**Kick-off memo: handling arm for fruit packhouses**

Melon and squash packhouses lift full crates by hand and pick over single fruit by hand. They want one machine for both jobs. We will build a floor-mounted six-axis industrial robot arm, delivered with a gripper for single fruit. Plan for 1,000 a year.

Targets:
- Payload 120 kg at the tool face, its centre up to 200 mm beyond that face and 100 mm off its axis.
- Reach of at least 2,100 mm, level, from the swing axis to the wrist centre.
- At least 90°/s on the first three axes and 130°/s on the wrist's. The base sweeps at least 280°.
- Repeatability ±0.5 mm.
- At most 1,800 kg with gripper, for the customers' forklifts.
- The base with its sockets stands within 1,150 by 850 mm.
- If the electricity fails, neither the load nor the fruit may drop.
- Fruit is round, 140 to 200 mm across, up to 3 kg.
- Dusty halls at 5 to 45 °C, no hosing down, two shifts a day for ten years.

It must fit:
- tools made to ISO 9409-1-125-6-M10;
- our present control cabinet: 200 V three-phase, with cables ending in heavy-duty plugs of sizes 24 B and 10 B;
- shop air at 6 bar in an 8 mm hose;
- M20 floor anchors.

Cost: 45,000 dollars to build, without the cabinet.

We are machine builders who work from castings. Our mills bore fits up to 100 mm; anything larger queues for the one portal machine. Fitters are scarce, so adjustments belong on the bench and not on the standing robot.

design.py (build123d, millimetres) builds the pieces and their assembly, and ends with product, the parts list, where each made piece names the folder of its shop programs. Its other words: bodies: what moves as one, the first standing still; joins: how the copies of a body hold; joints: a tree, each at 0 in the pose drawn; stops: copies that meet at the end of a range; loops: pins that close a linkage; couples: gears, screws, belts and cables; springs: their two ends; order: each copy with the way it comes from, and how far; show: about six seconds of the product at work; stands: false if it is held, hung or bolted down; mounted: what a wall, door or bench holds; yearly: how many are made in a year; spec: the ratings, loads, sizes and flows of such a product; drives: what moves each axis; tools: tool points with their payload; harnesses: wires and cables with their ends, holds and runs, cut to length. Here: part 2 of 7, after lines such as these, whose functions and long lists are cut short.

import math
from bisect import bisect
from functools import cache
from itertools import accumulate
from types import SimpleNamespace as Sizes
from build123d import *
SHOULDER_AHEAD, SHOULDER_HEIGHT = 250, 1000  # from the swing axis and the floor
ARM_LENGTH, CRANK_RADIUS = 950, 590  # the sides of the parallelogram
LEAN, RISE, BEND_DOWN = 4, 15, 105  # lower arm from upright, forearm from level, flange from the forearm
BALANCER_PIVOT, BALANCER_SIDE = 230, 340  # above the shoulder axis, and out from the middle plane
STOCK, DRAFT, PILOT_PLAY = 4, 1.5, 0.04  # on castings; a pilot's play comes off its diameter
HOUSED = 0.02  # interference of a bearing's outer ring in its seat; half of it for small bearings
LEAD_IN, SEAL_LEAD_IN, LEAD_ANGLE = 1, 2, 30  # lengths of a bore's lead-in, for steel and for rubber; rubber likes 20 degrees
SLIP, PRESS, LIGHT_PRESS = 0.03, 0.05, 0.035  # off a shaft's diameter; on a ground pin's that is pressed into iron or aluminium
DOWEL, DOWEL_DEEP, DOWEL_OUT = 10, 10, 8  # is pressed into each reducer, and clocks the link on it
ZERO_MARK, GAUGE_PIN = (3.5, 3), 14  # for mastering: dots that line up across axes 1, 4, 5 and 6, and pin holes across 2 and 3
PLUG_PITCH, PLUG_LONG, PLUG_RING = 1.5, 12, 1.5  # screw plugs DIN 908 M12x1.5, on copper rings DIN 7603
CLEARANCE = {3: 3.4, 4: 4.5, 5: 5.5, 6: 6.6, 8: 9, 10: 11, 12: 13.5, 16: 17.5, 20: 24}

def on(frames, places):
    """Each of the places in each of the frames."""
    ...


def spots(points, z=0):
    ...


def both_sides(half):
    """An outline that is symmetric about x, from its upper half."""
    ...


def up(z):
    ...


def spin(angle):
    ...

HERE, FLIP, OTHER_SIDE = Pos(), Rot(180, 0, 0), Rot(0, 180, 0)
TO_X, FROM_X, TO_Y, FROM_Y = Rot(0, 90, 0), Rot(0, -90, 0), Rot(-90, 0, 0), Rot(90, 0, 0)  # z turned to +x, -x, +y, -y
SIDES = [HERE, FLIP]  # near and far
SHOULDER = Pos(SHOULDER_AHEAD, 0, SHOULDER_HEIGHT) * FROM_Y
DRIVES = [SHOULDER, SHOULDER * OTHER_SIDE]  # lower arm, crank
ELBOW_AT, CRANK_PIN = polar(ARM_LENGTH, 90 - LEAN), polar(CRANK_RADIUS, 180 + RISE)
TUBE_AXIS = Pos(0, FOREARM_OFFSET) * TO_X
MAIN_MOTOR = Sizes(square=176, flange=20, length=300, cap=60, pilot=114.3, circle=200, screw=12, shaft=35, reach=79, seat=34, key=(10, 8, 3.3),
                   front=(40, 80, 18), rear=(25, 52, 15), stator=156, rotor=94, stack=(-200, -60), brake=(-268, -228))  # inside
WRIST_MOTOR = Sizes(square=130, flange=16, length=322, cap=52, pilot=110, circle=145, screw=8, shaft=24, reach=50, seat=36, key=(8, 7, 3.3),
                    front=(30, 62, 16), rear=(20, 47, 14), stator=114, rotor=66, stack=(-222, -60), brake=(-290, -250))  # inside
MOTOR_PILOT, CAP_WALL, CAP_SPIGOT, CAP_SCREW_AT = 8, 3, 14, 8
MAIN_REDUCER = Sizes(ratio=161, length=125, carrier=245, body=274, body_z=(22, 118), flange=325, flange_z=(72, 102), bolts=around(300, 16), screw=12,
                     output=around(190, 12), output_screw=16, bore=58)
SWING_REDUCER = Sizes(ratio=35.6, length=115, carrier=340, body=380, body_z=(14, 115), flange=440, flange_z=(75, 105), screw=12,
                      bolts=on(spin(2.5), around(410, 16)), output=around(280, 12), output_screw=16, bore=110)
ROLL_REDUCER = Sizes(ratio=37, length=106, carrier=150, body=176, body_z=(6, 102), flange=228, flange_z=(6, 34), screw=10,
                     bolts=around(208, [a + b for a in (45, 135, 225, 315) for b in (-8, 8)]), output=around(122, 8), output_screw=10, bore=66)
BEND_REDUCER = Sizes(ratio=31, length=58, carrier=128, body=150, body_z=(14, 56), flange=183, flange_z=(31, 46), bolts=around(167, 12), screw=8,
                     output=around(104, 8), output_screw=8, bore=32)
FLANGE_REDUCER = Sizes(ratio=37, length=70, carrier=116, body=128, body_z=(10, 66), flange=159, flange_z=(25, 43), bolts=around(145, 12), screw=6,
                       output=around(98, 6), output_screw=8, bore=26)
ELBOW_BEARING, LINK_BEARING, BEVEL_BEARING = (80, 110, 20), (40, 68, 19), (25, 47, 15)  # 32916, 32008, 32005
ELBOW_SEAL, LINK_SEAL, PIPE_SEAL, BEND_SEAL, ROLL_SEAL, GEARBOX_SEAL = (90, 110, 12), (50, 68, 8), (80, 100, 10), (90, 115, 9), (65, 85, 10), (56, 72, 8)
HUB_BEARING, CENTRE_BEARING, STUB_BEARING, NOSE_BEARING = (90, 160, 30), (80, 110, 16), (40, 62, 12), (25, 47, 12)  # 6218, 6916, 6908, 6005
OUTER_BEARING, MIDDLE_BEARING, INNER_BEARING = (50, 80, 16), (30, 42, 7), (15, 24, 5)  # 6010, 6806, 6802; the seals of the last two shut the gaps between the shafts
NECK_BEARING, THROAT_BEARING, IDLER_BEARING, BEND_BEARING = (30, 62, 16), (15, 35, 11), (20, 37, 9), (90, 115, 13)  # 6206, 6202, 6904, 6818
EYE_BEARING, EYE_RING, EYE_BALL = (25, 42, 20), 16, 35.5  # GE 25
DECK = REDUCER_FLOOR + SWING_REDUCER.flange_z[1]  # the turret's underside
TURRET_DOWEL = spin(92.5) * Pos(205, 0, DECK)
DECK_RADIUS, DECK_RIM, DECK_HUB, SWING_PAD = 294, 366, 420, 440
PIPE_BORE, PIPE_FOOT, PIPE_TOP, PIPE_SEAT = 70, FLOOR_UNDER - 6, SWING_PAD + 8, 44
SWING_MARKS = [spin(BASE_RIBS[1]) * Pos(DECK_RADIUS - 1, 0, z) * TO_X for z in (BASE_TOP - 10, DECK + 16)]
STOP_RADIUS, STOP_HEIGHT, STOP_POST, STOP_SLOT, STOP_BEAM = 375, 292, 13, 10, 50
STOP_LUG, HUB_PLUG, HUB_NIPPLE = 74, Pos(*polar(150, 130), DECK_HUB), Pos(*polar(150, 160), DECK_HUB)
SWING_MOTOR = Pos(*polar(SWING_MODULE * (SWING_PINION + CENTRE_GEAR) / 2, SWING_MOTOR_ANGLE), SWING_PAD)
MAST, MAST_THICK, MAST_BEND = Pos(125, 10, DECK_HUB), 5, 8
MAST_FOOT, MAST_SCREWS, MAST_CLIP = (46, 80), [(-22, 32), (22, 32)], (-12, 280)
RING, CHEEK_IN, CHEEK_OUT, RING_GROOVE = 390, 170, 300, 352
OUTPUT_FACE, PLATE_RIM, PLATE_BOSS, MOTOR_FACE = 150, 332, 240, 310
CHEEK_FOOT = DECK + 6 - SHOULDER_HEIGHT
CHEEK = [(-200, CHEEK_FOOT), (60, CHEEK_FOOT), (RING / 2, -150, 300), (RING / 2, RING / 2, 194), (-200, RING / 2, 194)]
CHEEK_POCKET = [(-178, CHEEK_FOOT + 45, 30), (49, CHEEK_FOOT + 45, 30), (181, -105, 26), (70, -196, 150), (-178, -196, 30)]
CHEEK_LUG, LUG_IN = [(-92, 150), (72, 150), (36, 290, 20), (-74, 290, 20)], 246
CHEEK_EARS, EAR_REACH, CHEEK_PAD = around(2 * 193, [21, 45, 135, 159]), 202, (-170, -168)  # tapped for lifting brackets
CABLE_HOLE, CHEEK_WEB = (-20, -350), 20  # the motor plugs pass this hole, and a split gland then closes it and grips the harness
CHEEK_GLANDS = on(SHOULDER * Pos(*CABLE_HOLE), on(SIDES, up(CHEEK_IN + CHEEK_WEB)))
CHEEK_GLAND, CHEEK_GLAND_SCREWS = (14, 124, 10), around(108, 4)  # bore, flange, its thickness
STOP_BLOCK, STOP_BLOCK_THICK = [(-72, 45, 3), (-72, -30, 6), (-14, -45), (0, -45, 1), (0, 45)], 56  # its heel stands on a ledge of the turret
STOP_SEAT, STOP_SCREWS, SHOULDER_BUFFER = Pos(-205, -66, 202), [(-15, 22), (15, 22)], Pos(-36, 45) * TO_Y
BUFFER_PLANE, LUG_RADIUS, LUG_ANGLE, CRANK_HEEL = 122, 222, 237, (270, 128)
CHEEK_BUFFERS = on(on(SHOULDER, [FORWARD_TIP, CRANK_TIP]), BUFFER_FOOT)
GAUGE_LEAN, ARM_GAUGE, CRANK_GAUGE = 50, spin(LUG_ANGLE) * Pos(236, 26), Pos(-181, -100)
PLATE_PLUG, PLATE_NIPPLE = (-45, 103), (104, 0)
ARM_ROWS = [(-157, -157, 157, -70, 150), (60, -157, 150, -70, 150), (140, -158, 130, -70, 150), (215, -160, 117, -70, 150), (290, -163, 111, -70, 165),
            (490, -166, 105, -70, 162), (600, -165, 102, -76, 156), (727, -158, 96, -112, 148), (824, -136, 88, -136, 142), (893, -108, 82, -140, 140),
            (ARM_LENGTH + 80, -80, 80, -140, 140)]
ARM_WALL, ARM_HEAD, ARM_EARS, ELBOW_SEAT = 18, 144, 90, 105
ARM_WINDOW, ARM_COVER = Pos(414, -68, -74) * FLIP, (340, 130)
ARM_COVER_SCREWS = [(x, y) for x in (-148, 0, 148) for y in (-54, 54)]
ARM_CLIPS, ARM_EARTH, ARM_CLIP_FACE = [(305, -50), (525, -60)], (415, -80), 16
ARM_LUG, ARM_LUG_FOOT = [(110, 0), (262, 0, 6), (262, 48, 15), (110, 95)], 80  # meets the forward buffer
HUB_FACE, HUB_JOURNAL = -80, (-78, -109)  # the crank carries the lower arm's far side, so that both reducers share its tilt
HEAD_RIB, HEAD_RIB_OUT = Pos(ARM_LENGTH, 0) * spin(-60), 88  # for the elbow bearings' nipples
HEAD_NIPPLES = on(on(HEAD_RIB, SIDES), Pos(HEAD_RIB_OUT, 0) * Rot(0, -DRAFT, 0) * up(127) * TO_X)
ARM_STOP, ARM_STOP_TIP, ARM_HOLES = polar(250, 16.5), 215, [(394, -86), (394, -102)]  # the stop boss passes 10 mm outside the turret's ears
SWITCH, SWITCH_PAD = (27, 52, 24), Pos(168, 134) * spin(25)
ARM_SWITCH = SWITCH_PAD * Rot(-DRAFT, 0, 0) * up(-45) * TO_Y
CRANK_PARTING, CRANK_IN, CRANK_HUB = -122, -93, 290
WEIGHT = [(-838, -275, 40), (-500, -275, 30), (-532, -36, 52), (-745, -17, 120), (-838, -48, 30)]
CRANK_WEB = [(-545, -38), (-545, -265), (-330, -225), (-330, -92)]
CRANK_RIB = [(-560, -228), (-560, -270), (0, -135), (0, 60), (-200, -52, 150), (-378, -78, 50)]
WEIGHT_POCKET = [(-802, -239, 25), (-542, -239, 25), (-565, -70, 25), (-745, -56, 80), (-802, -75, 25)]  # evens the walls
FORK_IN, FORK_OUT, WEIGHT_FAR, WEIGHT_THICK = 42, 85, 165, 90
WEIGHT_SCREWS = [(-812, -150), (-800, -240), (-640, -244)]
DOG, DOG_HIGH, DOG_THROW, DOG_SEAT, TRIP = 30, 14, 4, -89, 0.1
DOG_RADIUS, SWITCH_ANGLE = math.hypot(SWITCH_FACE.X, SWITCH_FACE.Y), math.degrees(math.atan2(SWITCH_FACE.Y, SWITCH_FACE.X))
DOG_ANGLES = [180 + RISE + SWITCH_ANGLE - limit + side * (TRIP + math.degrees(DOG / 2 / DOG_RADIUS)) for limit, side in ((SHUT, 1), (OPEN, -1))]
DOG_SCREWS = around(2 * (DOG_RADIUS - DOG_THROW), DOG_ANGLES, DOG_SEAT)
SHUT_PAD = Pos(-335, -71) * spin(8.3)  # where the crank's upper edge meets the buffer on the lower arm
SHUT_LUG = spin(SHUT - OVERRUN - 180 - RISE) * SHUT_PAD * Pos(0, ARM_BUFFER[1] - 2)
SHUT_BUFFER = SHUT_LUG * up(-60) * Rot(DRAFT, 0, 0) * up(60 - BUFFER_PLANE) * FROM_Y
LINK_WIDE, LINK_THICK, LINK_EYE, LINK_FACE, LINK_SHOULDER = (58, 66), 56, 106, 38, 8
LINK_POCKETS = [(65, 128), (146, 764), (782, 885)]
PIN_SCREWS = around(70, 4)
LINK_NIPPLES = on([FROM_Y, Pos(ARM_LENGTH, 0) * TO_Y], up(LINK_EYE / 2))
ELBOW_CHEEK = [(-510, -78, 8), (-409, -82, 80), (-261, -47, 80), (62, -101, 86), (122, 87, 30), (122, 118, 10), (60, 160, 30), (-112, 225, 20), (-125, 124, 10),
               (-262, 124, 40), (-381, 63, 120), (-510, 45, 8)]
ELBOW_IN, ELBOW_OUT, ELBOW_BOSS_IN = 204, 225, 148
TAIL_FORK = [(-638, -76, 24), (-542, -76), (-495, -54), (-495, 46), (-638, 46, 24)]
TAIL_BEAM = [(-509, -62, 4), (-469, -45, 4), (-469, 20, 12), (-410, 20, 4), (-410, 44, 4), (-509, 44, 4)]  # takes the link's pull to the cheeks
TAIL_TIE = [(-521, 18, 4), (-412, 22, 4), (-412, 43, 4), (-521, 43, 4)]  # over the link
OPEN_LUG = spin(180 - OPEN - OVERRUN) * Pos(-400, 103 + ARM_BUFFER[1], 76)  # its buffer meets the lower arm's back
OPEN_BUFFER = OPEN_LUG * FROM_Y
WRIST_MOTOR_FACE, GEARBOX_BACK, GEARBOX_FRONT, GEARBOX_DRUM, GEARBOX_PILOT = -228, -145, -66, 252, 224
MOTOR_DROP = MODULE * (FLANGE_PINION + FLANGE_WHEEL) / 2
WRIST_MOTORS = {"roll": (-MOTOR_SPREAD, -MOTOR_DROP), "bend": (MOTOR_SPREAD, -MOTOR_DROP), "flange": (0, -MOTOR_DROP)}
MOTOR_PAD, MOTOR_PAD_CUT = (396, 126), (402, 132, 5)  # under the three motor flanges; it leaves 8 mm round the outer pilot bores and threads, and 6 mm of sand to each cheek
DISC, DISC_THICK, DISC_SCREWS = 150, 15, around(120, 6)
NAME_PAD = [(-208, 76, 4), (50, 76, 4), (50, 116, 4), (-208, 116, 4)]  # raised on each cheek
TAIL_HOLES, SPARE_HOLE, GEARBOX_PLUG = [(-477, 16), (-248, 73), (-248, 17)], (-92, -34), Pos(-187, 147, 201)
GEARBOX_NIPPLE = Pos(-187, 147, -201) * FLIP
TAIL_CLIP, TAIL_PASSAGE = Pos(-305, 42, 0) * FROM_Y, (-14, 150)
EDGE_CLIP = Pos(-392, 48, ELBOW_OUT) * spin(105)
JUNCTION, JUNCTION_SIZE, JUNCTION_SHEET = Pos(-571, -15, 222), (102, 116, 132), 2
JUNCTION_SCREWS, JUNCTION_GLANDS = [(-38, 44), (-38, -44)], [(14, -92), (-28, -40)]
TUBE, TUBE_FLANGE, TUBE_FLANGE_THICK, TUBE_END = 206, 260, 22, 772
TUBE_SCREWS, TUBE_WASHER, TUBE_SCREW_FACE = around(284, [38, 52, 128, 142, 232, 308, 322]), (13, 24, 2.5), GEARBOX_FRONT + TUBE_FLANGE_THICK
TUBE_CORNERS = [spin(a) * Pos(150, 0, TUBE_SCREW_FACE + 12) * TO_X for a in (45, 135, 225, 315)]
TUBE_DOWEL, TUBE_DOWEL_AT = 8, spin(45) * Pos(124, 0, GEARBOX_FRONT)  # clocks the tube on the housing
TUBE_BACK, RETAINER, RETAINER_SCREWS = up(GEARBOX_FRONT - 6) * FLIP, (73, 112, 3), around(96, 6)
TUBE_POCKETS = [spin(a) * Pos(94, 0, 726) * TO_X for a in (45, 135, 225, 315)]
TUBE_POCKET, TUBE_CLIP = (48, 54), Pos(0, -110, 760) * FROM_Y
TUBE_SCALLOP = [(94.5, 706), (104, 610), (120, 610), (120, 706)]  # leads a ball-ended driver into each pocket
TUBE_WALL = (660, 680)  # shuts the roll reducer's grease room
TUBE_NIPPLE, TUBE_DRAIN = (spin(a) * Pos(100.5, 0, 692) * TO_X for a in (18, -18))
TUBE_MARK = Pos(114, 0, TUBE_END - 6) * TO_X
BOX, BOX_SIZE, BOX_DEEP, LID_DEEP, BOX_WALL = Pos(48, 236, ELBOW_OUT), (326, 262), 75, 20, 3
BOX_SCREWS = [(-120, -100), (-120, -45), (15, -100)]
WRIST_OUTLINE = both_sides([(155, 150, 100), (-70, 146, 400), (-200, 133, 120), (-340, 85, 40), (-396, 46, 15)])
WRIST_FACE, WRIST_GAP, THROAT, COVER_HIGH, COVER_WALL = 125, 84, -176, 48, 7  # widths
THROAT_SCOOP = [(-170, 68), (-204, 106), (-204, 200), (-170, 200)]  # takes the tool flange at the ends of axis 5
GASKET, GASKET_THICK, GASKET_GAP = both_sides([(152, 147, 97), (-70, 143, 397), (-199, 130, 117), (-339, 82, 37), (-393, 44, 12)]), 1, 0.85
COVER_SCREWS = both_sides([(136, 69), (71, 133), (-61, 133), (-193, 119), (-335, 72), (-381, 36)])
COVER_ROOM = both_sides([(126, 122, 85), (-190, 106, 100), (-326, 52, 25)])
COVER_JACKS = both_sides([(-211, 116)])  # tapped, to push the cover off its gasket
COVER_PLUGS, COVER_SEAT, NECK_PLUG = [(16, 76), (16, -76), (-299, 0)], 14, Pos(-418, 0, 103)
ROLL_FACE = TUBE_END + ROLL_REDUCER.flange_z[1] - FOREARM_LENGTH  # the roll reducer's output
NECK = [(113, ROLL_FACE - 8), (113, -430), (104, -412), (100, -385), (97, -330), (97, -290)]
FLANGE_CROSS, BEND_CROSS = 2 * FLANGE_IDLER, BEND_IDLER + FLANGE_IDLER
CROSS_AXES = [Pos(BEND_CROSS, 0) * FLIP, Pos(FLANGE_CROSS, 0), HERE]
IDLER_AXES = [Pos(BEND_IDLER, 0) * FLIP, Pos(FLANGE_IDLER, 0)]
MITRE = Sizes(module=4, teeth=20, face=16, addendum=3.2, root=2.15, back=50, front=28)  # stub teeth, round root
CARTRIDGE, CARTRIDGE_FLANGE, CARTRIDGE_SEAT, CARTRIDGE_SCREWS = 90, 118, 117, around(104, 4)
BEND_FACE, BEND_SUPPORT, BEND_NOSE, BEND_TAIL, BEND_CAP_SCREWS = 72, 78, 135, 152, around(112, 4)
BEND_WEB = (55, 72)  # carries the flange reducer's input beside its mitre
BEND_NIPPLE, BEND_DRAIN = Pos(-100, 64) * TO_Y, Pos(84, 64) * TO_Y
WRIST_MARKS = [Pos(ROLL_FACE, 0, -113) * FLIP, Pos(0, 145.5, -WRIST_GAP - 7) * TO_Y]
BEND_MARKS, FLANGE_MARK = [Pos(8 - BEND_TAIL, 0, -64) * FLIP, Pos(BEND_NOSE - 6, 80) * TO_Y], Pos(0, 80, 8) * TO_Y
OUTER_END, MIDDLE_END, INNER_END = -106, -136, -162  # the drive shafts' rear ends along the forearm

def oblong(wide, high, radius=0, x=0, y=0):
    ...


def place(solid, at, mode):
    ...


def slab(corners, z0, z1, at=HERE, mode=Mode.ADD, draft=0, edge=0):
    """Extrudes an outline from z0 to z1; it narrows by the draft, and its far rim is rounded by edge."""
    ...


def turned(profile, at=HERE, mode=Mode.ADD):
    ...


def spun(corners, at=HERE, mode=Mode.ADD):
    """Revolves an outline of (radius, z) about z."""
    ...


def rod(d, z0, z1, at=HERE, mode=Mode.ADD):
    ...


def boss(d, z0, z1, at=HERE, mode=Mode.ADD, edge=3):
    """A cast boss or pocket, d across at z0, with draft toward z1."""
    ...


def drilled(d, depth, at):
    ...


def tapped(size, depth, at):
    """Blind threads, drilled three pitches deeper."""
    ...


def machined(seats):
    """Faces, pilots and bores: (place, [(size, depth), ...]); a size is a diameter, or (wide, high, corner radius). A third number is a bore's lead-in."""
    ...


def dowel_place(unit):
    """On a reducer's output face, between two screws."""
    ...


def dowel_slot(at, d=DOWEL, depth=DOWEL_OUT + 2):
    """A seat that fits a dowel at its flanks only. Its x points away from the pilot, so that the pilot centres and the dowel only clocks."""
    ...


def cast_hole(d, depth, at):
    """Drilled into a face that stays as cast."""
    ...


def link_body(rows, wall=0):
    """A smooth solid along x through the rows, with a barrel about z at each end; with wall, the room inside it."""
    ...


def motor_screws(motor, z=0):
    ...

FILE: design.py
@cache
def turret_casting():
    with BuildPart() as cheek:
        slab(CHEEK, CHEEK_IN, CHEEK_OUT - STOCK, draft=DRAFT, edge=7)
        slab(CHEEK_LUG, LUG_IN, CHEEK_OUT - STOCK - 1, draft=DRAFT, edge=7)
        boss(RING - 18, CHEEK_OUT - 20, CHEEK_OUT + STOCK)
        boss(60, CHEEK_OUT - 20, CHEEK_OUT + STOCK, Pos(0, BALANCER_PIVOT))
        slab(oblong(36, 36, 6), CHEEK_OUT - 20, CHEEK_OUT + STOCK, Pos(*CHEEK_PAD), draft=DRAFT)
        slab(oblong(42, 122, 19, 189), CHEEK_IN, CHEEK_OUT + STOCK, [spin(33), spin(147)], draft=DRAFT)
        slab(CHEEK_POCKET, CHEEK_OUT, CHEEK_IN + CHEEK_WEB, mode=Mode.SUBTRACT, draft=3, edge=15)
        boss(68, CHEEK_IN - 1, CHEEK_OUT - 36, Pos(-152, -148), Mode.SUBTRACT, edge=10)
        boss(90, CHEEK_IN + 40, CHEEK_IN - 10, Pos(*CABLE_HOLE), Mode.SUBTRACT)
        boss(RING_GROOVE - 2 * STOCK, CHEEK_OUT + 10, OUTPUT_FACE + MAIN_REDUCER.flange_z[0] + STOCK, mode=Mode.SUBTRACT)
        boss(MAIN_REDUCER.body - 2 * STOCK, 240, CHEEK_IN - 10, mode=Mode.SUBTRACT)
    with BuildPart() as turret:
        place(cheek.part, SHOULDER, Mode.ADD)
        mirror(about=Plane.XZ)
        slab([(12, 44), (-STOCK, 44), (-STOCK, -41), (-13, -41, 2), (-13, -75, 6), (12, -105)], -30, 30, SHOULDER * STOP_SEAT)
        slab(oblong(94, 84, 8, 5), -28, 0, CHEEK_BUFFERS)
        slab([(-40, -20), (-40, -30), (52, -92), (52, -20)], -16, 16, on(CHEEK_BUFFERS, FROM_Y))
        # the deck, with the pads for motor and pipe, the stop lug and the gear room
        spun([(0, DECK - STOCK), (272, DECK - STOCK), (276, DECK + 6), (DECK_RADIUS, DECK + 6, 4), (DECK_RADIUS - 2, DECK_RIM + STOCK, 10), (236, DECK_RIM + STOCK, 5),
              (232, DECK_HUB + STOCK, 12), (0, DECK_HUB + STOCK)])
        slab([(-199, CHEEK_FOOT + 1), (58, CHEEK_FOOT + 1), (68, CHEEK_FOOT + 40), (-199, CHEEK_FOOT + 40)], -CHEEK_IN - 5, CHEEK_IN + 5, SHOULDER)
        slab(oblong(172, 172, 14), -75, STOCK, SWING_MOTOR, draft=DRAFT)
        boss(110, DECK_HUB, SWING_PAD + STOCK)
        slab([(225, DECK + 8), (345, DECK + 8, 6), (345, STOP_HEIGHT - 22, 6), (403, STOP_HEIGHT - 22, 6), (403, DECK_RIM + 22, 40), (225, DECK_HUB - 10)], -STOP_LUG / 2, STOP_LUG / 2, FROM_Y)
        boss(44, 400, SHOULDER_AHEAD + EAR_REACH, up(DECK) * TO_X)  # with the ears, it stands the turret on its face for milling
        boss(SWING_REDUCER.body - 2 * STOCK, DECK - 10, 402, mode=Mode.SUBTRACT, edge=8)
        boss(66, -96, 10, SWING_MOTOR, Mode.SUBTRACT)
        boss(72, 390, SWING_PAD + 10, mode=Mode.SUBTRACT)
    return turret.part


REDUCER_SEAT = CHEEK_OUT - OUTPUT_FACE - MAIN_REDUCER.flange_z[0]
TURRET_SEATS = [(up(DECK) * FLIP, [(570, 0), (SWING_REDUCER.body, 12, LEAD_IN)]),
                (SWING_MOTOR, [((180, 180, 10), 0), (MAIN_MOTOR.pilot, MOTOR_PILOT + 2, SEAL_LEAD_IN), (74, 96)]), (up(SWING_PAD), [(130, 0), (82, PIPE_SEAT - 2, LEAD_IN)]),
                ([HUB_PLUG, HUB_NIPPLE], [(24, 0)]), (MAST * Pos(0, 19), [((100, 58, 10), 0)]),
                (on(DRIVES, up(CHEEK_OUT)), [(540, 0), (RING_GROOVE, REDUCER_SEAT, LEAD_IN), (MAIN_REDUCER.body, CHEEK_OUT - CHEEK_IN + 1, LEAD_IN)]),
                (on(DRIVES, Pos(0, BALANCER_PIVOT, CHEEK_OUT)), [(40, CHEEK_OUT - LUG_IN + 1, LEAD_IN)]),
                (SHOULDER * STOP_SEAT * Pos(0, 6) * FROM_X, [((STOP_BLOCK_THICK + 28, 102, 10), 0)])]
TURRET_SLOT = dowel_slot(TURRET_DOWEL * FLIP)


def make_turret():
    with BuildPart() as turret:
        add(turret_casting())
        machined([*TURRET_SEATS, TURRET_SLOT])
        tapped(12, 23, on(on(up(DECK), SWING_REDUCER.bolts), FLIP))
        tapped(12, 20, CHEEK_BUFFERS)
        drilled(GAUGE_PIN, CHEEK_OUT - CHEEK_IN, on(on(SHOULDER, [spin(90 - GAUGE_LEAN) * ARM_GAUGE, CRANK_GAUGE * FLIP]), up(CHEEK_OUT)))
        cast_hole(*ZERO_MARK, SWING_MARKS[1])
        tapped(12, 24, on(SWING_MOTOR, motor_screws(MAIN_MOTOR)))
        tapped(6, 14, on(MAST, spots(MAST_SCREWS)))
        tapped(6, 12, on(CHEEK_GLANDS, CHEEK_GLAND_SCREWS))
        drilled(12, 18, HUB_PLUG)
        drilled(6, 18, HUB_NIPPLE)
        tapped(12, 30, on(on(DRIVES, up(CHEEK_OUT - REDUCER_SEAT)), MAIN_REDUCER.bolts))
        tapped(12, 22, on(on(SHOULDER, [up(CHEEK_OUT), OTHER_SIDE * up(CHEEK_OUT)]), CHEEK_EARS) + on(SHOULDER * Pos(*CHEEK_PAD), on(SIDES, up(CHEEK_OUT))))
        tapped(12, 22, on(SHOULDER * STOP_SEAT * FROM_X, spots(STOP_SCREWS)))
    return turret.part


def make_stop_block():
    with BuildPart() as block:
        slab(STOP_BLOCK, -STOP_BLOCK_THICK / 2, STOP_BLOCK_THICK / 2)
        drilled(CLEARANCE[12], 72, on(FROM_X, spots(STOP_SCREWS, 72)))
        drilled(20, 15, on(FROM_X, spots(STOP_SCREWS, 72)))
        tapped(10, 20, SHOULDER_BUFFER)
    return block.part


PLATE_BACK, PLATE_ROOM = OUTPUT_FACE + MAIN_REDUCER.flange_z[1], 28
PLATE_WALL = MOTOR_FACE - PLATE_BACK - PLATE_ROOM


def motor_plate_casting():
    rim, room = PLATE_RIM / 2, MAIN_REDUCER.body / 2 - STOCK
    with BuildPart() as plate:
        spun([(rim + 0.6, PLATE_BACK - STOCK), (rim - 0.6, CHEEK_OUT, 3), (PLATE_BOSS / 2 + 3, CHEEK_OUT, 3), (PLATE_BOSS / 2 + 2, MOTOR_FACE + STOCK), (52, MOTOR_FACE + STOCK),
              (53, PLATE_BACK + PLATE_ROOM), (room - 1, PLATE_BACK + PLATE_ROOM, 4), (room + 0.5, PLATE_BACK - STOCK)])
    return plate.part


PLATE_SEATS = [(up(PLATE_BACK) * FLIP, [(PLATE_RIM + 15, 0), (MAIN_REDUCER.body, 18, SEAL_LEAD_IN)]), (up(MOTOR_FACE), [(260, 0), (MAIN_MOTOR.pilot, PLATE_WALL + 2, SEAL_LEAD_IN)]),
               (on(up(CHEEK_OUT), MAIN_REDUCER.bolts), [(20, 14)])]


def make_motor_plate():
    with BuildPart() as plate:
        add(motor_plate_casting())
        machined(PLATE_SEATS)
        drilled(CLEARANCE[12], CHEEK_OUT - PLATE_BACK, on(up(CHEEK_OUT), MAIN_REDUCER.bolts))
        tapped(12, 18, motor_screws(MAIN_MOTOR, MOTOR_FACE))
        drilled(12, PLATE_WALL, Pos(*PLATE_PLUG, MOTOR_FACE))
        drilled(6, PLATE_WALL, Pos(*PLATE_NIPPLE, MOTOR_FACE))
    return plate.part


ARM_EYES = on(Pos(ARM_LENGTH, 0), SIDES)


@cache
def arm_outside():
    with BuildPart() as arm:
        add(link_body(ARM_ROWS))
        boss(292, 60, OUTPUT_FACE + 2 * STOCK)
        boss(146, 60, ARM_HEAD + STOCK, ARM_EYES)
        slab(oblong(40, 30, 6, HEAD_RIB_OUT - 20), 0, ARM_HEAD - 5, on(HEAD_RIB, SIDES), draft=DRAFT)
        boss(ELBOW_BEARING[1] - 14, ARM_HEAD + 10, ELBOW_SEAT + 1, ARM_EYES, Mode.SUBTRACT)
        slab(ARM_LUG, ARM_LUG_FOOT - 1, OUTPUT_FACE + 3, spin(LUG_ANGLE), draft=1.1, edge=3)
        slab(oblong(90, 46, 10, 0, 23), -60, -BUFFER_PLANE - 42, SHUT_LUG, draft=DRAFT)
        boss(160, -60, HUB_JOURNAL[0] + 2)
        boss(HUB_BEARING[0] + 12, -60, HUB_JOURNAL[1] - STOCK)
        boss(54, 120, ARM_STOP_TIP, Pos(*ARM_STOP))  # meets the turret's buffer
        slab(oblong(ARM_COVER[0] + 8, ARM_COVER[1] + 8, 28), -25, STOCK, ARM_WINDOW, draft=DRAFT)
        slab(oblong(30, 44, 10, ARM_HOLES[0][0], -94), 140, 164 + STOCK, draft=DRAFT)
        for z in (-64, 6):
            slab(oblong(70, 40, 6, 0, -20), 0, z, SWITCH_PAD, draft=DRAFT)
    return arm.part


@cache
def arm_core():
    with BuildPart() as core:
        add(link_body(ARM_ROWS, ARM_WALL))
        boss(300, 160, OUTPUT_FACE - 38, mode=Mode.SUBTRACT, edge=8)
        boss(170, 160, ARM_EARS, ARM_EYES, Mode.SUBTRACT, edge=8)
        boss(44, 170, ARM_CLIP_FACE - STOCK, spots([*ARM_CLIPS, ARM_EARTH]), Mode.SUBTRACT)
        boss(60, -40, HUB_JOURNAL[1] + 14, edge=10)
        slab(oblong(170, 116, 10, 195, 45), 0, ARM_LUG_FOOT, spin(LUG_ANGLE), draft=DRAFT)  # under the lug
        slab(oblong(170, 116, 10, 195, 45), 0, -40, spin(LUG_ANGLE), draft=DRAFT)
        for foot, head in ((-44, -62), (50, 62)):
            slab([(20, -30), (-60, -215), (-215, -215), (-215, 215), (70, 215), (70, 60)], 0, foot, draft=DRAFT)  # where the harness comes in
            slab([(630, 40), (900, -40), (1090, -40), (1090, 170), (630, 170)], 0, head, draft=DRAFT)  # and where it leaves
        slab(oblong(ARM_COVER[0] - 60, ARM_COVER[1] - 40, 18), -35, 2 * STOCK, ARM_WINDOW, draft=DRAFT)
    return core.part


ARM_BOSSES = on(spots([*ARM_CLIPS, ARM_EARTH], ARM_CLIP_FACE), FLIP)
ARM_SEATS = [(up(OUTPUT_FACE + STOCK), [(300, 0), (MAIN_REDUCER.carrier, STOCK, LEAD_IN)]),
             (on(ARM_EYES, up(ARM_HEAD)), [(160, 0), (ELBOW_BEARING[1] - HOUSED, ARM_HEAD - ELBOW_SEAT, SEAL_LEAD_IN), (98, ARM_HEAD - ARM_EARS + 1)]),
             (Pos(ARM_HOLES[0][0], -94, 164), [(60, 0)]), (ARM_WINDOW, [((ARM_COVER[0] + 12, ARM_COVER[1] + 12, 28), 0)]),
             (ARM_BOSSES, [(42, 0)]), (up(HUB_JOURNAL[1]) * FLIP, [(HUB_BEARING[0] + 20, 0)])]
ARM_SLOT = dowel_slot(up(OUTPUT_FACE) * dowel_place(MAIN_REDUCER))
SWITCH_SCREWS = [(-8, 9), (8, 9)]


def make_lower_arm():
    with BuildPart() as arm:
        add(arm_outside())
        add(arm_core(), mode=Mode.SUBTRACT)
        machined([*ARM_SEATS, ARM_SLOT])
        drilled(16, 38, on(up(OUTPUT_FACE), MAIN_REDUCER.output))
        tapped(6, 12, on(ARM_WINDOW, spots(ARM_COVER_SCREWS)) + ARM_BOSSES)
        journal, (root, tip) = HUB_BEARING[0] - SLIP, HUB_JOURNAL
        turned([(journal, root), (130, root), (130, tip), (journal - 2 * LEAD_IN * math.tan(math.radians(LEAD_ANGLE)), tip), (journal, tip + LEAD_IN)], mode=Mode.SUBTRACT)
        drilled(GAUGE_PIN, 20, ARM_GAUGE * up(OUTPUT_FACE + 3))
        tapped(12, 20, SHUT_BUFFER)
        drilled(6, 10, HEAD_NIPPLES)
        drilled(5, 34, HEAD_NIPPLES)
        tapped(8, 10, spots(ARM_HOLES, 164))
        tapped(4, 10, on(ARM_SWITCH, spots(SWITCH_SCREWS)))
        drilled(18, 70, ARM_SWITCH * Pos(0, -12))
    return arm.part


@cache
def crank_casting():
    with BuildPart() as crank:
        for hub, web, rib, weight in ((-OUTPUT_FACE - 2 * STOCK, -138, -OUTPUT_FACE, -WEIGHT_FAR), (CRANK_IN, -106, CRANK_IN - 1, FORK_OUT + STOCK)):
            boss(CRANK_HUB, CRANK_PARTING, hub, edge=6)
            boss(150, CRANK_PARTING, max(weight, -OUTPUT_FACE - 6) if weight < 0 else -FORK_IN - 10, Pos(*CRANK_PIN), edge=8)
            slab(CRANK_WEB, CRANK_PARTING, web, draft=DRAFT, edge=5)
            slab(CRANK_RIB, CRANK_PARTING, rib, draft=DRAFT, edge=18)
            slab(WEIGHT, CRANK_PARTING, weight, draft=1.1, edge=16 if weight < 0 else 3)
            slab(both_sides([(DOG_RADIUS + 19, 19, 15), (120, 45)]), CRANK_PARTING, web, spin(DOG_ANGLES[1]), draft=DRAFT, edge=5)
            slab(oblong(86, 40, 4, CRANK_HEEL[0], CRANK_HEEL[1] - 20), CRANK_PARTING, (rib + web) / 2, spin(180 + RISE), draft=1.1)
        slab(oblong(86, 30, 4, 0, -16), CRANK_PARTING, -OUTPUT_FACE - 10, SHUT_PAD, draft=1.1)
        boss(HUB_BEARING[1] + 44, CRANK_IN - 5, HUB_FACE + STOCK)
        boss(HUB_BEARING[1] - 2 * STOCK, HUB_FACE + 10, HUB_FACE - HUB_BEARING[2] + STOCK, mode=Mode.SUBTRACT)
        slab(WEIGHT_POCKET, -WEIGHT_FAR - 1, -FORK_OUT - STOCK - 1, mode=Mode.SUBTRACT, draft=3, edge=12)
        boss(DOG, CRANK_PARTING - DOG_SEAT, STOCK, DOG_SCREWS)
        slab(oblong(300, 2 * FORK_IN, 12), -900, -440, Pos(0, CRANK_PIN[1] + 70) * TO_X * spin(90), Mode.SUBTRACT)
        boss(112, -WEIGHT_FAR - 5, -FORK_OUT - STOCK, Pos(*CRANK_PIN), Mode.SUBTRACT)
    return crank.part


FORK_FACES, FORK_BORE = on(SIDES, up(FORK_OUT)), [(50, FORK_OUT - FORK_IN + 1, LEAD_IN)]
CRANK_SEATS = [(OTHER_SIDE * up(OUTPUT_FACE + STOCK), [(300, 0), (MAIN_REDUCER.carrier, STOCK, LEAD_IN)]),
               (up(HUB_FACE), [(HUB_BEARING[1] + 50, 0), (HUB_BEARING[1] - HOUSED, HUB_BEARING[2], LEAD_IN), (HUB_BEARING[1] - 16, HUB_BEARING[2] + 2)]),
               (Pos(*CRANK_PIN) * FLIP * up(FORK_OUT), [(96, 0)]), (Pos(-670, -145, FORK_OUT), [((420, 340, 40), 0)]),
               (on(Pos(*CRANK_PIN), FORK_FACES), FORK_BORE), (DOG_SCREWS, [(DOG + 12, 0)])]
CRANK_SLOT = dowel_slot(OTHER_SIDE * up(OUTPUT_FACE) * dowel_place(MAIN_REDUCER))


def make_crank():
    with BuildPart() as crank:
        add(crank_casting())
        machined([*CRANK_SEATS, CRANK_SLOT])
        tapped(16, 38, on(OTHER_SIDE * up(OUTPUT_FACE), MAIN_REDUCER.output))
        tapped(8, 18, on(Pos(*CRANK_PIN) * FLIP * up(FORK_OUT), PIN_SCREWS))
        tapped(16, 28, spots(WEIGHT_SCREWS, FORK_OUT))
        tapped(6, 14, DOG_SCREWS)
        drilled(GAUGE_PIN, 20, spin(RISE) * CRANK_GAUGE * FLIP * up(OUTPUT_FACE))
    return crank.part


DOG_BLANK, DOG_HOLE, DOG_RECESS = [(0, 0), (DOG, 0, 0.5), (DOG, DOG_HIGH, 0.5), (0, DOG_HIGH)], Pos(-DOG_THROW, 0, DOG_HIGH), 8


def make_overtravel_dog():
    with BuildPart() as dog:
        turned(DOG_BLANK)
        drilled(CLEARANCE[6], DOG_HIGH, DOG_HOLE)
        drilled(11, DOG_RECESS, DOG_HOLE)
    return dog.part


COUNTERWEIGHT = [(-836, -271, 38), (-506, -271, 30), (-534, -29, 55), (-836, -29, 38)]


def counterweight_casting():
    with BuildPart() as weight:
        slab(COUNTERWEIGHT, -STOCK, WEIGHT_THICK, draft=2, edge=22)
        slab([(-786, -222, 25), (-528, -222, 25), (-546, -64, 25), (-786, -64, 25)], -10, 36, mode=Mode.SUBTRACT, draft=3, edge=8)  # holds the pin's nut
    return weight.part


WEIGHT_SEATS = [(Pos(-670, -150) * FLIP, [((400, 320, 40), 0)]), (spots(WEIGHT_SCREWS, WEIGHT_THICK), [(30, 24)])]


def make_counterweight():
    with BuildPart() as weight:
        add(counterweight_casting())
        machined(WEIGHT_SEATS)
        drilled(CLEARANCE[16], WEIGHT_THICK, spots(WEIGHT_SCREWS, WEIGHT_THICK))
    return weight.part


LINK_EYES = spots([(0, 0), (ARM_LENGTH, 0)])


def link_casting():
    half = lambda x: (LINK_WIDE[0] + (LINK_WIDE[1] - LINK_WIDE[0]) * x / ARM_LENGTH) / 2
    with BuildPart() as link:
        slab(both_sides([(ARM_LENGTH, half(ARM_LENGTH)), (0, half(0))]), 0, LINK_THICK / 2, draft=2, edge=3)
        for x0, x1 in LINK_POCKETS:
            slab(both_sides([(x1, half(x1) - 9, 10), (x0, half(x0) - 9, 10)]), LINK_THICK / 2 + 1, 11, mode=Mode.SUBTRACT, draft=5, edge=5)
        boss(LINK_EYE, 0, LINK_FACE + STOCK, LINK_EYES)
        boss(56, LINK_FACE + 10, -10, LINK_EYES, Mode.SUBTRACT)
        mirror(about=Plane.XY)
    return link.part


LINK_STEPS = [(LINK_EYE + 10, 0), (LINK_BEARING[1] - HOUSED, LINK_FACE - LINK_SHOULDER, SEAL_LEAD_IN)]
LINK_SEATS = [(on(LINK_EYES, up(LINK_FACE)), [*LINK_STEPS, (61, LINK_FACE + LINK_SHOULDER + 1)]), (on(LINK_EYES, FLIP * up(LINK_FACE)), LINK_STEPS)]


def make_parallel_link():
    with BuildPart() as link:
        add(link_casting())
        machined(LINK_SEATS)
        drilled(6, 10, LINK_NIPPLES)
        drilled(5, 26, LINK_NIPPLES)
    return link.part


MOTOR_SEATS = [TUBE_AXIS * Pos(x, y, WRIST_MOTOR_FACE) * FLIP for x, y in WRIST_MOTORS.values()]
TAIL_PIN = Pos(-CRANK_RADIUS, 0) * FLIP

@cache
def elbow_casting():
    face = ELBOW_OUT - 3
    with BuildPart() as housing:
        slab(ELBOW_CHEEK, ELBOW_IN, face, draft=3, edge=5)
        boss(DISC + 12, ELBOW_IN, ELBOW_OUT + STOCK)
        boss(DISC, ELBOW_IN, ELBOW_BOSS_IN)
        boss(30, ELBOW_IN, ELBOW_OUT + STOCK, spots([TAIL_HOLES[0], SPARE_HOLE]))
        slab(oblong(26, 84, 12, TAIL_HOLES[1][0], 45), ELBOW_IN, ELBOW_OUT + STOCK, draft=3)
        slab(NAME_PAD, face - 1, face + 2, draft=15)
        slab([(-508, -76), (-409, -80, 80), (-261, -45, 80), (-140, -65), (-140, -51), (-261, -31, 80), (-409, -66, 80), (-508, -62)], ELBOW_IN, 174, draft=DRAFT)  # rib
        slab(TAIL_BEAM, FORK_IN, ELBOW_IN + 2)
        slab([(-475, ELBOW_IN - 22), (-466, ELBOW_IN - 22), (-440, ELBOW_IN - 8, 30), (-300, ELBOW_IN + 1), (-475, ELBOW_IN + 1)], -42, 46, FROM_Y)  # runs it out into the cheek
        slab([(-50, 0), (42, 0, 3), (42, 20, 8), (25, 52), (-50, 52)], -FORK_IN, FORK_IN, OPEN_LUG)
        slab(TAIL_FORK, FORK_IN, FORK_OUT - 3, draft=DRAFT, edge=4)
        slab(oblong(104, 114, 20, -582, -15), FORK_IN + 10, FORK_OUT + STOCK, draft=DRAFT)
        slab(TAIL_TIE, 0, FORK_IN + 5)
        slab(oblong(90, 16, 6, -285, 51), 0, ELBOW_IN)  # deck under the motors
        slab(oblong(24, 12, 3, -305, 45), 0, 46)
        boss(ELBOW_SEAL[0] - 6, ELBOW_OUT + 10, ELBOW_BOSS_IN - 10, mode=Mode.SUBTRACT)
        mirror(about=Plane.XY)
        boss(28, ELBOW_IN, ELBOW_OUT + STOCK, [Pos(BOX.position.X + x, BOX.position.Y + y) for x, y in BOX_SCREWS])
        boss(20, ELBOW_IN, ELBOW_OUT + STOCK, Pos(EDGE_CLIP.position.X, EDGE_CLIP.position.Y))
        slab([(-205, -138, 12), (205, -138, 12), (205, 20, 25), (150, 46, 40), (-150, 46, 40), (-205, 20, 25)], WRIST_MOTOR_FACE + 4, GEARBOX_FRONT - 4, TUBE_AXIS)
        slab(oblong(*MOTOR_PAD, 8, 0, -MOTOR_DROP), WRIST_MOTOR_FACE + 10, WRIST_MOTOR_FACE - STOCK, TUBE_AXIS)
        boss(GEARBOX_DRUM + 4, GEARBOX_FRONT - 10, GEARBOX_BACK, TUBE_AXIS, edge=8)
        boss(140, GEARBOX_BACK + 5, INNER_END - 19, TUBE_AXIS, edge=10)
        slab(oblong(TUBE_FLANGE, TUBE_FLANGE, 45), GEARBOX_FRONT - 34, GEARBOX_FRONT + STOCK, TUBE_AXIS)
        # the gear room
        rod(GEARBOX_PILOT - 2 * STOCK, GEARBOX_BACK + 13, GEARBOX_FRONT + 10, TUBE_AXIS, Mode.SUBTRACT)
        slab(oblong(382, 112, 52, 0, -MOTOR_DROP), WRIST_MOTOR_FACE + 24, GEARBOX_FRONT - 44, TUBE_AXIS, Mode.SUBTRACT)
        slab(oblong(280, 100, 30, 0, -16), WRIST_MOTOR_FACE + 25, GEARBOX_BACK + 20, TUBE_AXIS, Mode.SUBTRACT)
        rod(114, INNER_END - 6, GEARBOX_BACK + 20, TUBE_AXIS, Mode.SUBTRACT)
        rod(WRIST_MOTOR.pilot - 2 * STOCK, 10, -30, MOTOR_SEATS, Mode.SUBTRACT)
        rod(108, -30, -149, MOTOR_SEATS[0], Mode.SUBTRACT)
        rod(44, -520, -465, Pos(0, *TAIL_PASSAGE) * TO_X, Mode.SUBTRACT)
    return housing.part


ELBOW_SEATS = [(on(SIDES, up(ELBOW_OUT)), [(240, 0), (ELBOW_SEAL[0], ELBOW_OUT - ELBOW_BOSS_IN + 1, LEAD_IN)]),
               (on(Pos(*TAIL_HOLES[0]), on(SIDES, up(ELBOW_OUT))), [(40, 0)]), (on(Pos(TAIL_HOLES[1][0], 45), on(SIDES, up(ELBOW_OUT))), [(96, 0)]),
               ([*on(BOX, spots(BOX_SCREWS)), EDGE_CLIP], [(40, 0)]), ([GEARBOX_PLUG, GEARBOX_NIPPLE], [(28, 0)]),
               (on(Pos(-586, -15), FORK_FACES), [((116, 130, 10), 0)]), (on(TAIL_PIN, FORK_FACES), FORK_BORE),
               (TUBE_AXIS * up(GEARBOX_FRONT), [((TUBE_FLANGE + 8, TUBE_FLANGE + 8, 40), 0), (GEARBOX_PILOT, GEARBOX_FRONT - GEARBOX_BACK - 11, LEAD_IN)]),
               (MOTOR_SEATS[2], [(MOTOR_PAD_CUT, 0)]), (MOTOR_SEATS, [(WRIST_MOTOR.pilot, 25, SEAL_LEAD_IN)]),
               (TAIL_CLIP, [((44, 112, 10), 0)])]


def make_elbow_housing():
    with BuildPart() as housing:
        add(elbow_casting())
        machined(ELBOW_SEATS)
        tapped(10, 26, on(on(SIDES, up(ELBOW_OUT)), DISC_SCREWS))
        tapped(10, ELBOW_OUT - ELBOW_IN, on(spots(TAIL_HOLES), on(SIDES, up(ELBOW_OUT))))
        drilled(6, ELBOW_OUT - ELBOW_IN, on(Pos(*SPARE_HOLE), on(SIDES, up(ELBOW_OUT))))
        tapped(6, 13, on(BOX, spots(BOX_SCREWS)) + [EDGE_CLIP])
        tapped(6, 16, on(Pos(JUNCTION.position.X, JUNCTION.position.Y), spots(JUNCTION_SCREWS, FORK_OUT)))
        drilled(6, 17, TAIL_CLIP)
        drilled(12, 18, GEARBOX_PLUG)
        drilled(6, 18, GEARBOX_NIPPLE)
        tapped(12, 20, OPEN_BUFFER)
        tapped(8, 18, on(TAIL_PIN * up(FORK_OUT), PIN_SCREWS))
        tapped(8, 16, on(MOTOR_SEATS, motor_screws(WRIST_MOTOR)))
        tapped(12, 26, on(TUBE_AXIS * up(GEARBOX_FRONT), TUBE_SCREWS))
        drilled(TUBE_DOWEL, DOWEL_DEEP, TUBE_AXIS * TUBE_DOWEL_AT)
    return housing.part


def forearm_outside():
    back = GEARBOX_FRONT - 6 - STOCK
    with BuildPart() as tube:
        spun([(0, back), (116, back), (116, -40), (108, -20, 30), (107, 150, 200), (TUBE / 2 + 1, 210, 200), (TUBE / 2, 620, 500), (99, 718, 40), (114, 752, 6),
              (114, TUBE_END + STOCK), (0, TUBE_END + STOCK)])
        slab(oblong(TUBE_FLANGE, TUBE_FLANGE, 45), back, TUBE_SCREW_FACE + 3)
        slab(TUBE_SCALLOP, -50, 50, [spin(a) * FROM_Y for a in (45, 135, 225, 315)], Mode.SUBTRACT)
    return tube.part


def forearm_core():
    with BuildPart() as core:
        spun([(0, -160), (29, -160), (29, -40), (46, -40, 6), (56, -46, 6), (92, -46, 20), (92, 590, 200), (86, TUBE_WALL[0], 10), (36, TUBE_WALL[0]),
              (36, TUBE_WALL[1] + STOCK), (84, TUBE_WALL[1] + STOCK), (84, TUBE_END + 90), (0, TUBE_END + 90)])
    return core.part


GEARBOX_SEAL_SEAT = OUTER_BEARING[2] + SEAL_LEAD_IN + GEARBOX_SEAL[2]
TUBE_SEATS = [(up(TUBE_END), [(240, 0), (ROLL_REDUCER.body, 72, LEAD_IN)]), (up(TUBE_WALL[1]), [(110, 0), (ROLL_SEAL[1], ROLL_SEAL[2] + SEAL_LEAD_IN, SEAL_LEAD_IN)]),
              (TUBE_BACK, [(GEARBOX_PILOT + 6, 0), (OUTER_BEARING[1] - HOUSED, OUTER_BEARING[2], LEAD_IN), (GEARBOX_SEAL[1], GEARBOX_SEAL_SEAT, SEAL_LEAD_IN), (64, 34)]),
              (TUBE_POCKETS, [((*TUBE_POCKET, 4), 0)]), (TUBE_CORNERS, [((24, 140, 10), 23)]), (TUBE_CLIP, [((70, 30, 10), 0)])]
TUBE_SLOT = dowel_slot(TUBE_DOWEL_AT * FLIP, TUBE_DOWEL)


def make_forearm_tube():
    with BuildPart() as tube:
        add(forearm_outside())
        add(forearm_core(), mode=Mode.SUBTRACT)
        machined(TUBE_SEATS)
        turned([(GEARBOX_PILOT - PILOT_PLAY, 0), (400, 0), (400, -10), (GEARBOX_PILOT - PILOT_PLAY, -10)], up(GEARBOX_FRONT), Mode.SUBTRACT)
        drilled(CLEARANCE[12], TUBE_FLANGE_THICK, on(up(TUBE_SCREW_FACE), TUBE_SCREWS))
        machined([TUBE_SLOT])
        tapped(5, 12, on(TUBE_BACK, RETAINER_SCREWS))
        drilled(CLEARANCE[10], 24, on(up(TUBE_END), ROLL_REDUCER.bolts))
        tapped(6, 12, TUBE_CLIP)
        cast_hole(6, 18, TUBE_NIPPLE)
        cast_hole(12, 18, TUBE_DRAIN)
        cast_hole(*ZERO_MARK, TUBE_MARK)
    return tube.part


def wrist_outside():
    with BuildPart() as wrist:
        for side in (1, -1):
            slab(WRIST_OUTLINE, 0, side * (WRIST_FACE + STOCK), draft=1.1)
        spun([(0, NECK[0][1]), NECK[0], (*NECK[1], 8), *((*p, 60) for p in NECK[2:-1]), NECK[-1], (0, NECK[-1][1])], TO_X)
        boss(30, 80, NECK_PLUG.position.Z + STOCK + 3, Pos(NECK_PLUG.position.X, 0))
    return wrist.part


def wrist_core():
    with BuildPart() as core:
        slab(oblong(400, 2 * WRIST_GAP, 20, THROAT + 200), -200, 200, FROM_Y)
        boss(CARTRIDGE - 2 * STOCK, 80, 170, CROSS_AXES)
        boss(BEND_REDUCER.body - 2 * STOCK, -80, -170)
        for side in (1, -1):
            slab(both_sides([(-200, 72, 20), (-226, 103, 20), (-318, 72, 20), (-345, 45, 10)]), 0, side * 96, edge=8)
            slab(THROAT_SCOOP, 0, side * 68, SIDES, draft=DRAFT)
        rod(CARTRIDGE - 2 * STOCK, ROLL_FACE - 60, -300, TO_X)
    return core.part


NECK_FACE, BEND_DRIVE = Pos(ROLL_FACE, 0) * FROM_X, FLIP * up(BEND_FACE)
WRIST_SEATS = [(on(SIDES, Pos(-120, 0, WRIST_FACE)), [((620, 380, 40), 0)]),
               (on(CROSS_AXES, up(WRIST_FACE)), [(CARTRIDGE_FLANGE + 2, WRIST_FACE - CARTRIDGE_SEAT), (CARTRIDGE, 80, LEAD_IN)]),
               (FLIP * up(WRIST_FACE), [(BEND_REDUCER.flange + 3, WRIST_FACE - BEND_FACE - BEND_REDUCER.flange_z[0]), (BEND_REDUCER.body, WRIST_FACE - WRIST_GAP + 1, LEAD_IN)]),
               (NECK_PLUG, [(26, 0)]), (NECK_FACE * up(STOCK), [(240, 0), (ROLL_REDUCER.carrier, STOCK, LEAD_IN), (101, STOCK + 6), (CARTRIDGE, 100, LEAD_IN)]),
               (Pos(FLANGE_CROSS + MITRE.back, 0) * FROM_X, [(THROAT_BEARING[1] + 10, 0), (THROAT_BEARING[1] - HOUSED, THROAT_BEARING[2], LEAD_IN), (28, THROAT_BEARING[2] + 3)])]
WRIST_SLOT = dowel_slot(NECK_FACE * dowel_place(ROLL_REDUCER).inverse())


def make_wrist_housing():
    with BuildPart() as wrist:
        add(wrist_outside())
        add(wrist_core(), mode=Mode.SUBTRACT)
        machined([*WRIST_SEATS, WRIST_SLOT])
        tapped(6, 14, on(SIDES, spots(COVER_SCREWS, WRIST_FACE)) + on(on(CROSS_AXES, up(CARTRIDGE_SEAT)), CARTRIDGE_SCREWS))
        drilled(IDLER_BEARING[0], 28, on(IDLER_AXES, up(WRIST_FACE)))
        drilled(8, 19, on(BEND_DRIVE * up(BEND_REDUCER.flange_z[0]), BEND_REDUCER.bolts))
        tapped(10, 28, on(NECK_FACE, ROLL_REDUCER.output))
        drilled(5, NECK_PLUG.position.Z, NECK_PLUG)
        drilled(6, 8, NECK_PLUG)
        cast_hole(*ZERO_MARK, WRIST_MARKS)
    return wrist.part


PLUG_SEATS = spots(COVER_PLUGS, COVER_HIGH - 2)
COVER_BEVEL = [(-410, 14), (-378, 18), (-330, COVER_HIGH + 1), (-410, COVER_HIGH + 1)]


def wrist_cover_casting():
    with BuildPart() as cover:
        slab(WRIST_OUTLINE, -WRIST_FACE, COVER_HIGH, draft=1.1, edge=11)
        split(bisect_by=Plane.XY.offset(-STOCK))
        slab(COVER_BEVEL, -120, 120, FROM_Y, Mode.SUBTRACT)
        slab(COVER_ROOM, -10, COVER_HIGH - COVER_WALL, mode=Mode.SUBTRACT, draft=2, edge=4)
        spun([(0, PLUG_RING - PLUG_LONG), (11.5, PLUG_RING - PLUG_LONG, 2), (12, 2 - COVER_WALL, 3), (18, 2 - COVER_WALL), (18, 0), (0, 0)], PLUG_SEATS)
    return cover.part


COVER_SEATS = [(FLIP * Pos(-120, 0), [((620, 380, 40), 0)]), (spots(COVER_SCREWS, COVER_HIGH - 10), [(12, COVER_HIGH - 10 - COVER_SEAT)]),
               (PLUG_SEATS, [(22, 0)])]


def make_wrist_cover():
    with BuildPart() as cover:
        add(wrist_cover_casting())
        machined(COVER_SEATS)
        drilled(CLEARANCE[6], COVER_SEAT, spots(COVER_SCREWS, COVER_SEAT))
        drilled(12, PLUG_LONG - PLUG_RING, PLUG_SEATS)
        drilled(6, 18, spots(COVER_JACKS, COVER_HIGH))
        drilled(5, COVER_HIGH, spots(COVER_JACKS, COVER_HIGH))
    return cover.part


def make_wrist_gasket():
    with BuildPart() as gasket:
        slab(GASKET, 0, GASKET_THICK)
        slab(COVER_ROOM, 0, GASKET_THICK, mode=Mode.SUBTRACT)
        drilled(CLEARANCE[6], GASKET_THICK, spots(COVER_SCREWS, GASKET_THICK))
    return gasket.part


def bend_outside():
    with BuildPart() as body:
        boss(156, 0, BEND_SUPPORT + STOCK)
        boss(156, 0, -BEND_FACE - 2 * STOCK)
        spun([(0, -BEND_TAIL - STOCK), (64, -BEND_TAIL - STOCK), (64, 82, 10), (80, 102, 6), (80, BEND_NOSE + STOCK), (0, BEND_NOSE + STOCK)], TO_X)
    return body.part


def bend_core():
    with BuildPart() as core:
        spun([(0, -BEND_TAIL - 50), (47, -BEND_TAIL - 50), (47, BEND_WEB[0]), (20, BEND_WEB[0]), (20, BEND_WEB[1] + STOCK), (47, BEND_WEB[1] + STOCK),
              (47, 93, 6), (60, 106, 3), (60, BEND_NOSE + 50), (0, BEND_NOSE + 50)], TO_X)
        boss(106, 0, BEND_SUPPORT + 40)
    return core.part


BEND_SEATS = [(FLIP * up(BEND_FACE + STOCK), [(300, 0), (BEND_REDUCER.carrier, STOCK, LEAD_IN)]), (up(BEND_SUPPORT), [(160, 0), (BEND_BEARING[1] - HOUSED, 23, SEAL_LEAD_IN)]),
              (TO_X * up(BEND_NOSE), [(170, 0), (FLANGE_REDUCER.body, 28, LEAD_IN)]), (FROM_X * up(BEND_TAIL), [(140, 0), (100, 6, LEAD_IN)]),
              (TO_X * up(BEND_WEB[1]), [(64, 0), (NOSE_BEARING[1] - HOUSED, NOSE_BEARING[2], LEAD_IN)])]
BEND_SLOT = dowel_slot(BEND_DRIVE * dowel_place(BEND_REDUCER))


def make_bend_body():
    with BuildPart() as body:
        add(bend_outside())
        add(bend_core(), mode=Mode.SUBTRACT)
        machined([*BEND_SEATS, BEND_SLOT])
        tapped(8, 18, on(BEND_DRIVE, BEND_REDUCER.output))
        tapped(6, 14, on(TO_X * up(BEND_NOSE), FLANGE_REDUCER.bolts))
        tapped(5, 13, on(FROM_X * up(BEND_TAIL), BEND_CAP_SCREWS))
        cast_hole(6, 19, BEND_NIPPLE)
        rod(12, -19, 10, BEND_DRAIN, Mode.SUBTRACT)
        cast_hole(*ZERO_MARK, BEND_MARKS)
    return body.part


# ================================================================ turned pieces: profiles of (diameter, z, chamfer)
FITTING_STOCK = 0.45  # turned onto each end of a taper roller pair's spacer, which is then ground to the length measured on its own pair and seats


def ring(bore, outside, z0, z1, chamfer=0.5):
    return [(bore, z0, chamfer), (outside, z0, chamfer), (outside, z1, chamfer), (bore, z1, chamfer)]


def plain(profile):
    with BuildPart() as piece:
        turned(profile)
    return piece.part


EYE_IN, EYE_OUT = BALANCER_SIDE - EYE_BEARING[2] / 2, BALANCER_SIDE + EYE_BEARING[2] / 2
EYE_JOURNAL = [(50, EYE_IN - 12, 2), (30, EYE_IN - 12), (30, EYE_IN), (25, EYE_IN), (25, EYE_OUT - 0.2, 1), (0, EYE_OUT - 0.2)]
# One shaft carries both balancers (11.7 kN each at most): 50 MPa in it, 2.3 minutes of tilt at its bearings, and no moment in the cheeks
# Its nuts clamp trunnions, cones and spacer. The cones slide on it, and the spacer is ground to their preload before the seals go in
CONE_BACK, DISC_FACE, SHAFT_SHOULDER, ELBOW_NUT = ELBOW_SEAT + ELBOW_BEARING[2], ELBOW_OUT + DISC_THICK, 215, (60, 80, 14)
TRUNNION = [(80 + SLIP, CONE_BACK, 0.5), (90 - SLIP, CONE_BACK, 1), (90 - SLIP, ELBOW_OUT), (DISC, ELBOW_OUT, 0.5), (DISC, DISC_FACE, 1.5), (61, DISC_FACE, 0.5), (61, SHAFT_SHOULDER, 1),
            (80 + SLIP, SHAFT_SHOULDER)]
SHAFT_END = [(60, DISC_FACE + ELBOW_NUT[2] + 3, 1.5), (50, DISC_FACE + ELBOW_NUT[2] + 3, 2), *EYE_JOURNAL]  # M60 x 2
ELBOW_SHAFT = [*((d, -z, *c) for d, z, *c in reversed(SHAFT_END)), (60, -SHAFT_SHOULDER), (80, -SHAFT_SHOULDER, 2), (80, SHAFT_SHOULDER - 1, 2), (60, SHAFT_SHOULDER - 1), *SHAFT_END]
ELBOW_SPACER = [(81, -ELBOW_SEAT, 0.5), (88, -ELBOW_SEAT), (88, 2 - ELBOW_SEAT), (97, 2 - ELBOW_SEAT, 1), (97, ELBOW_SEAT - 2, 1), (88, ELBOW_SEAT - 2), (88, ELBOW_SEAT),
                (81, ELBOW_SEAT, 0.5)]  # its narrow gap in the arm keeps the grease in
STUD_END = LUG_IN - 15
BALANCER_STUD = [(0, STUD_END), (39.9, STUD_END, 1.2), (39.9, LUG_IN + 5), (40 + PRESS, LUG_IN + 6), (40 + PRESS, CHEEK_OUT), (50, CHEEK_OUT, 0.5), *EYE_JOURNAL]  # M40 x 1.5 behind the lug
EYE_WASHER = [(11, 0), (30, 0), (30, 3), (35, 3), (35, 10, 1), (11, 10)]
CONES = LINK_SHOULDER + LINK_BEARING[2]  # half the width over the link's two cones
# The cones slide on the pin; the locknut clamps them through the sleeve, against a spacer that is ground to their preload
LINK_PIN = [(0, -FORK_OUT - 10), (88, -FORK_OUT - 10, 1), (88, -FORK_OUT, 0.5), (50 - SLIP, -FORK_OUT), (50 - SLIP, -CONES, 1), (40 - SLIP, -CONES),
            (40 - SLIP, FORK_OUT - 6), (39.9, FORK_OUT - 5), (39.9, FORK_OUT + 16, 1.2), (0, FORK_OUT + 16)]  # M40 x 1.5 at its end
PIN_SLEEVE = ring(40, 50 - SLIP, CONES, FORK_OUT + 2)
CONE_SPACER = ring(40.2, 46, -LINK_SHOULDER, LINK_SHOULDER)
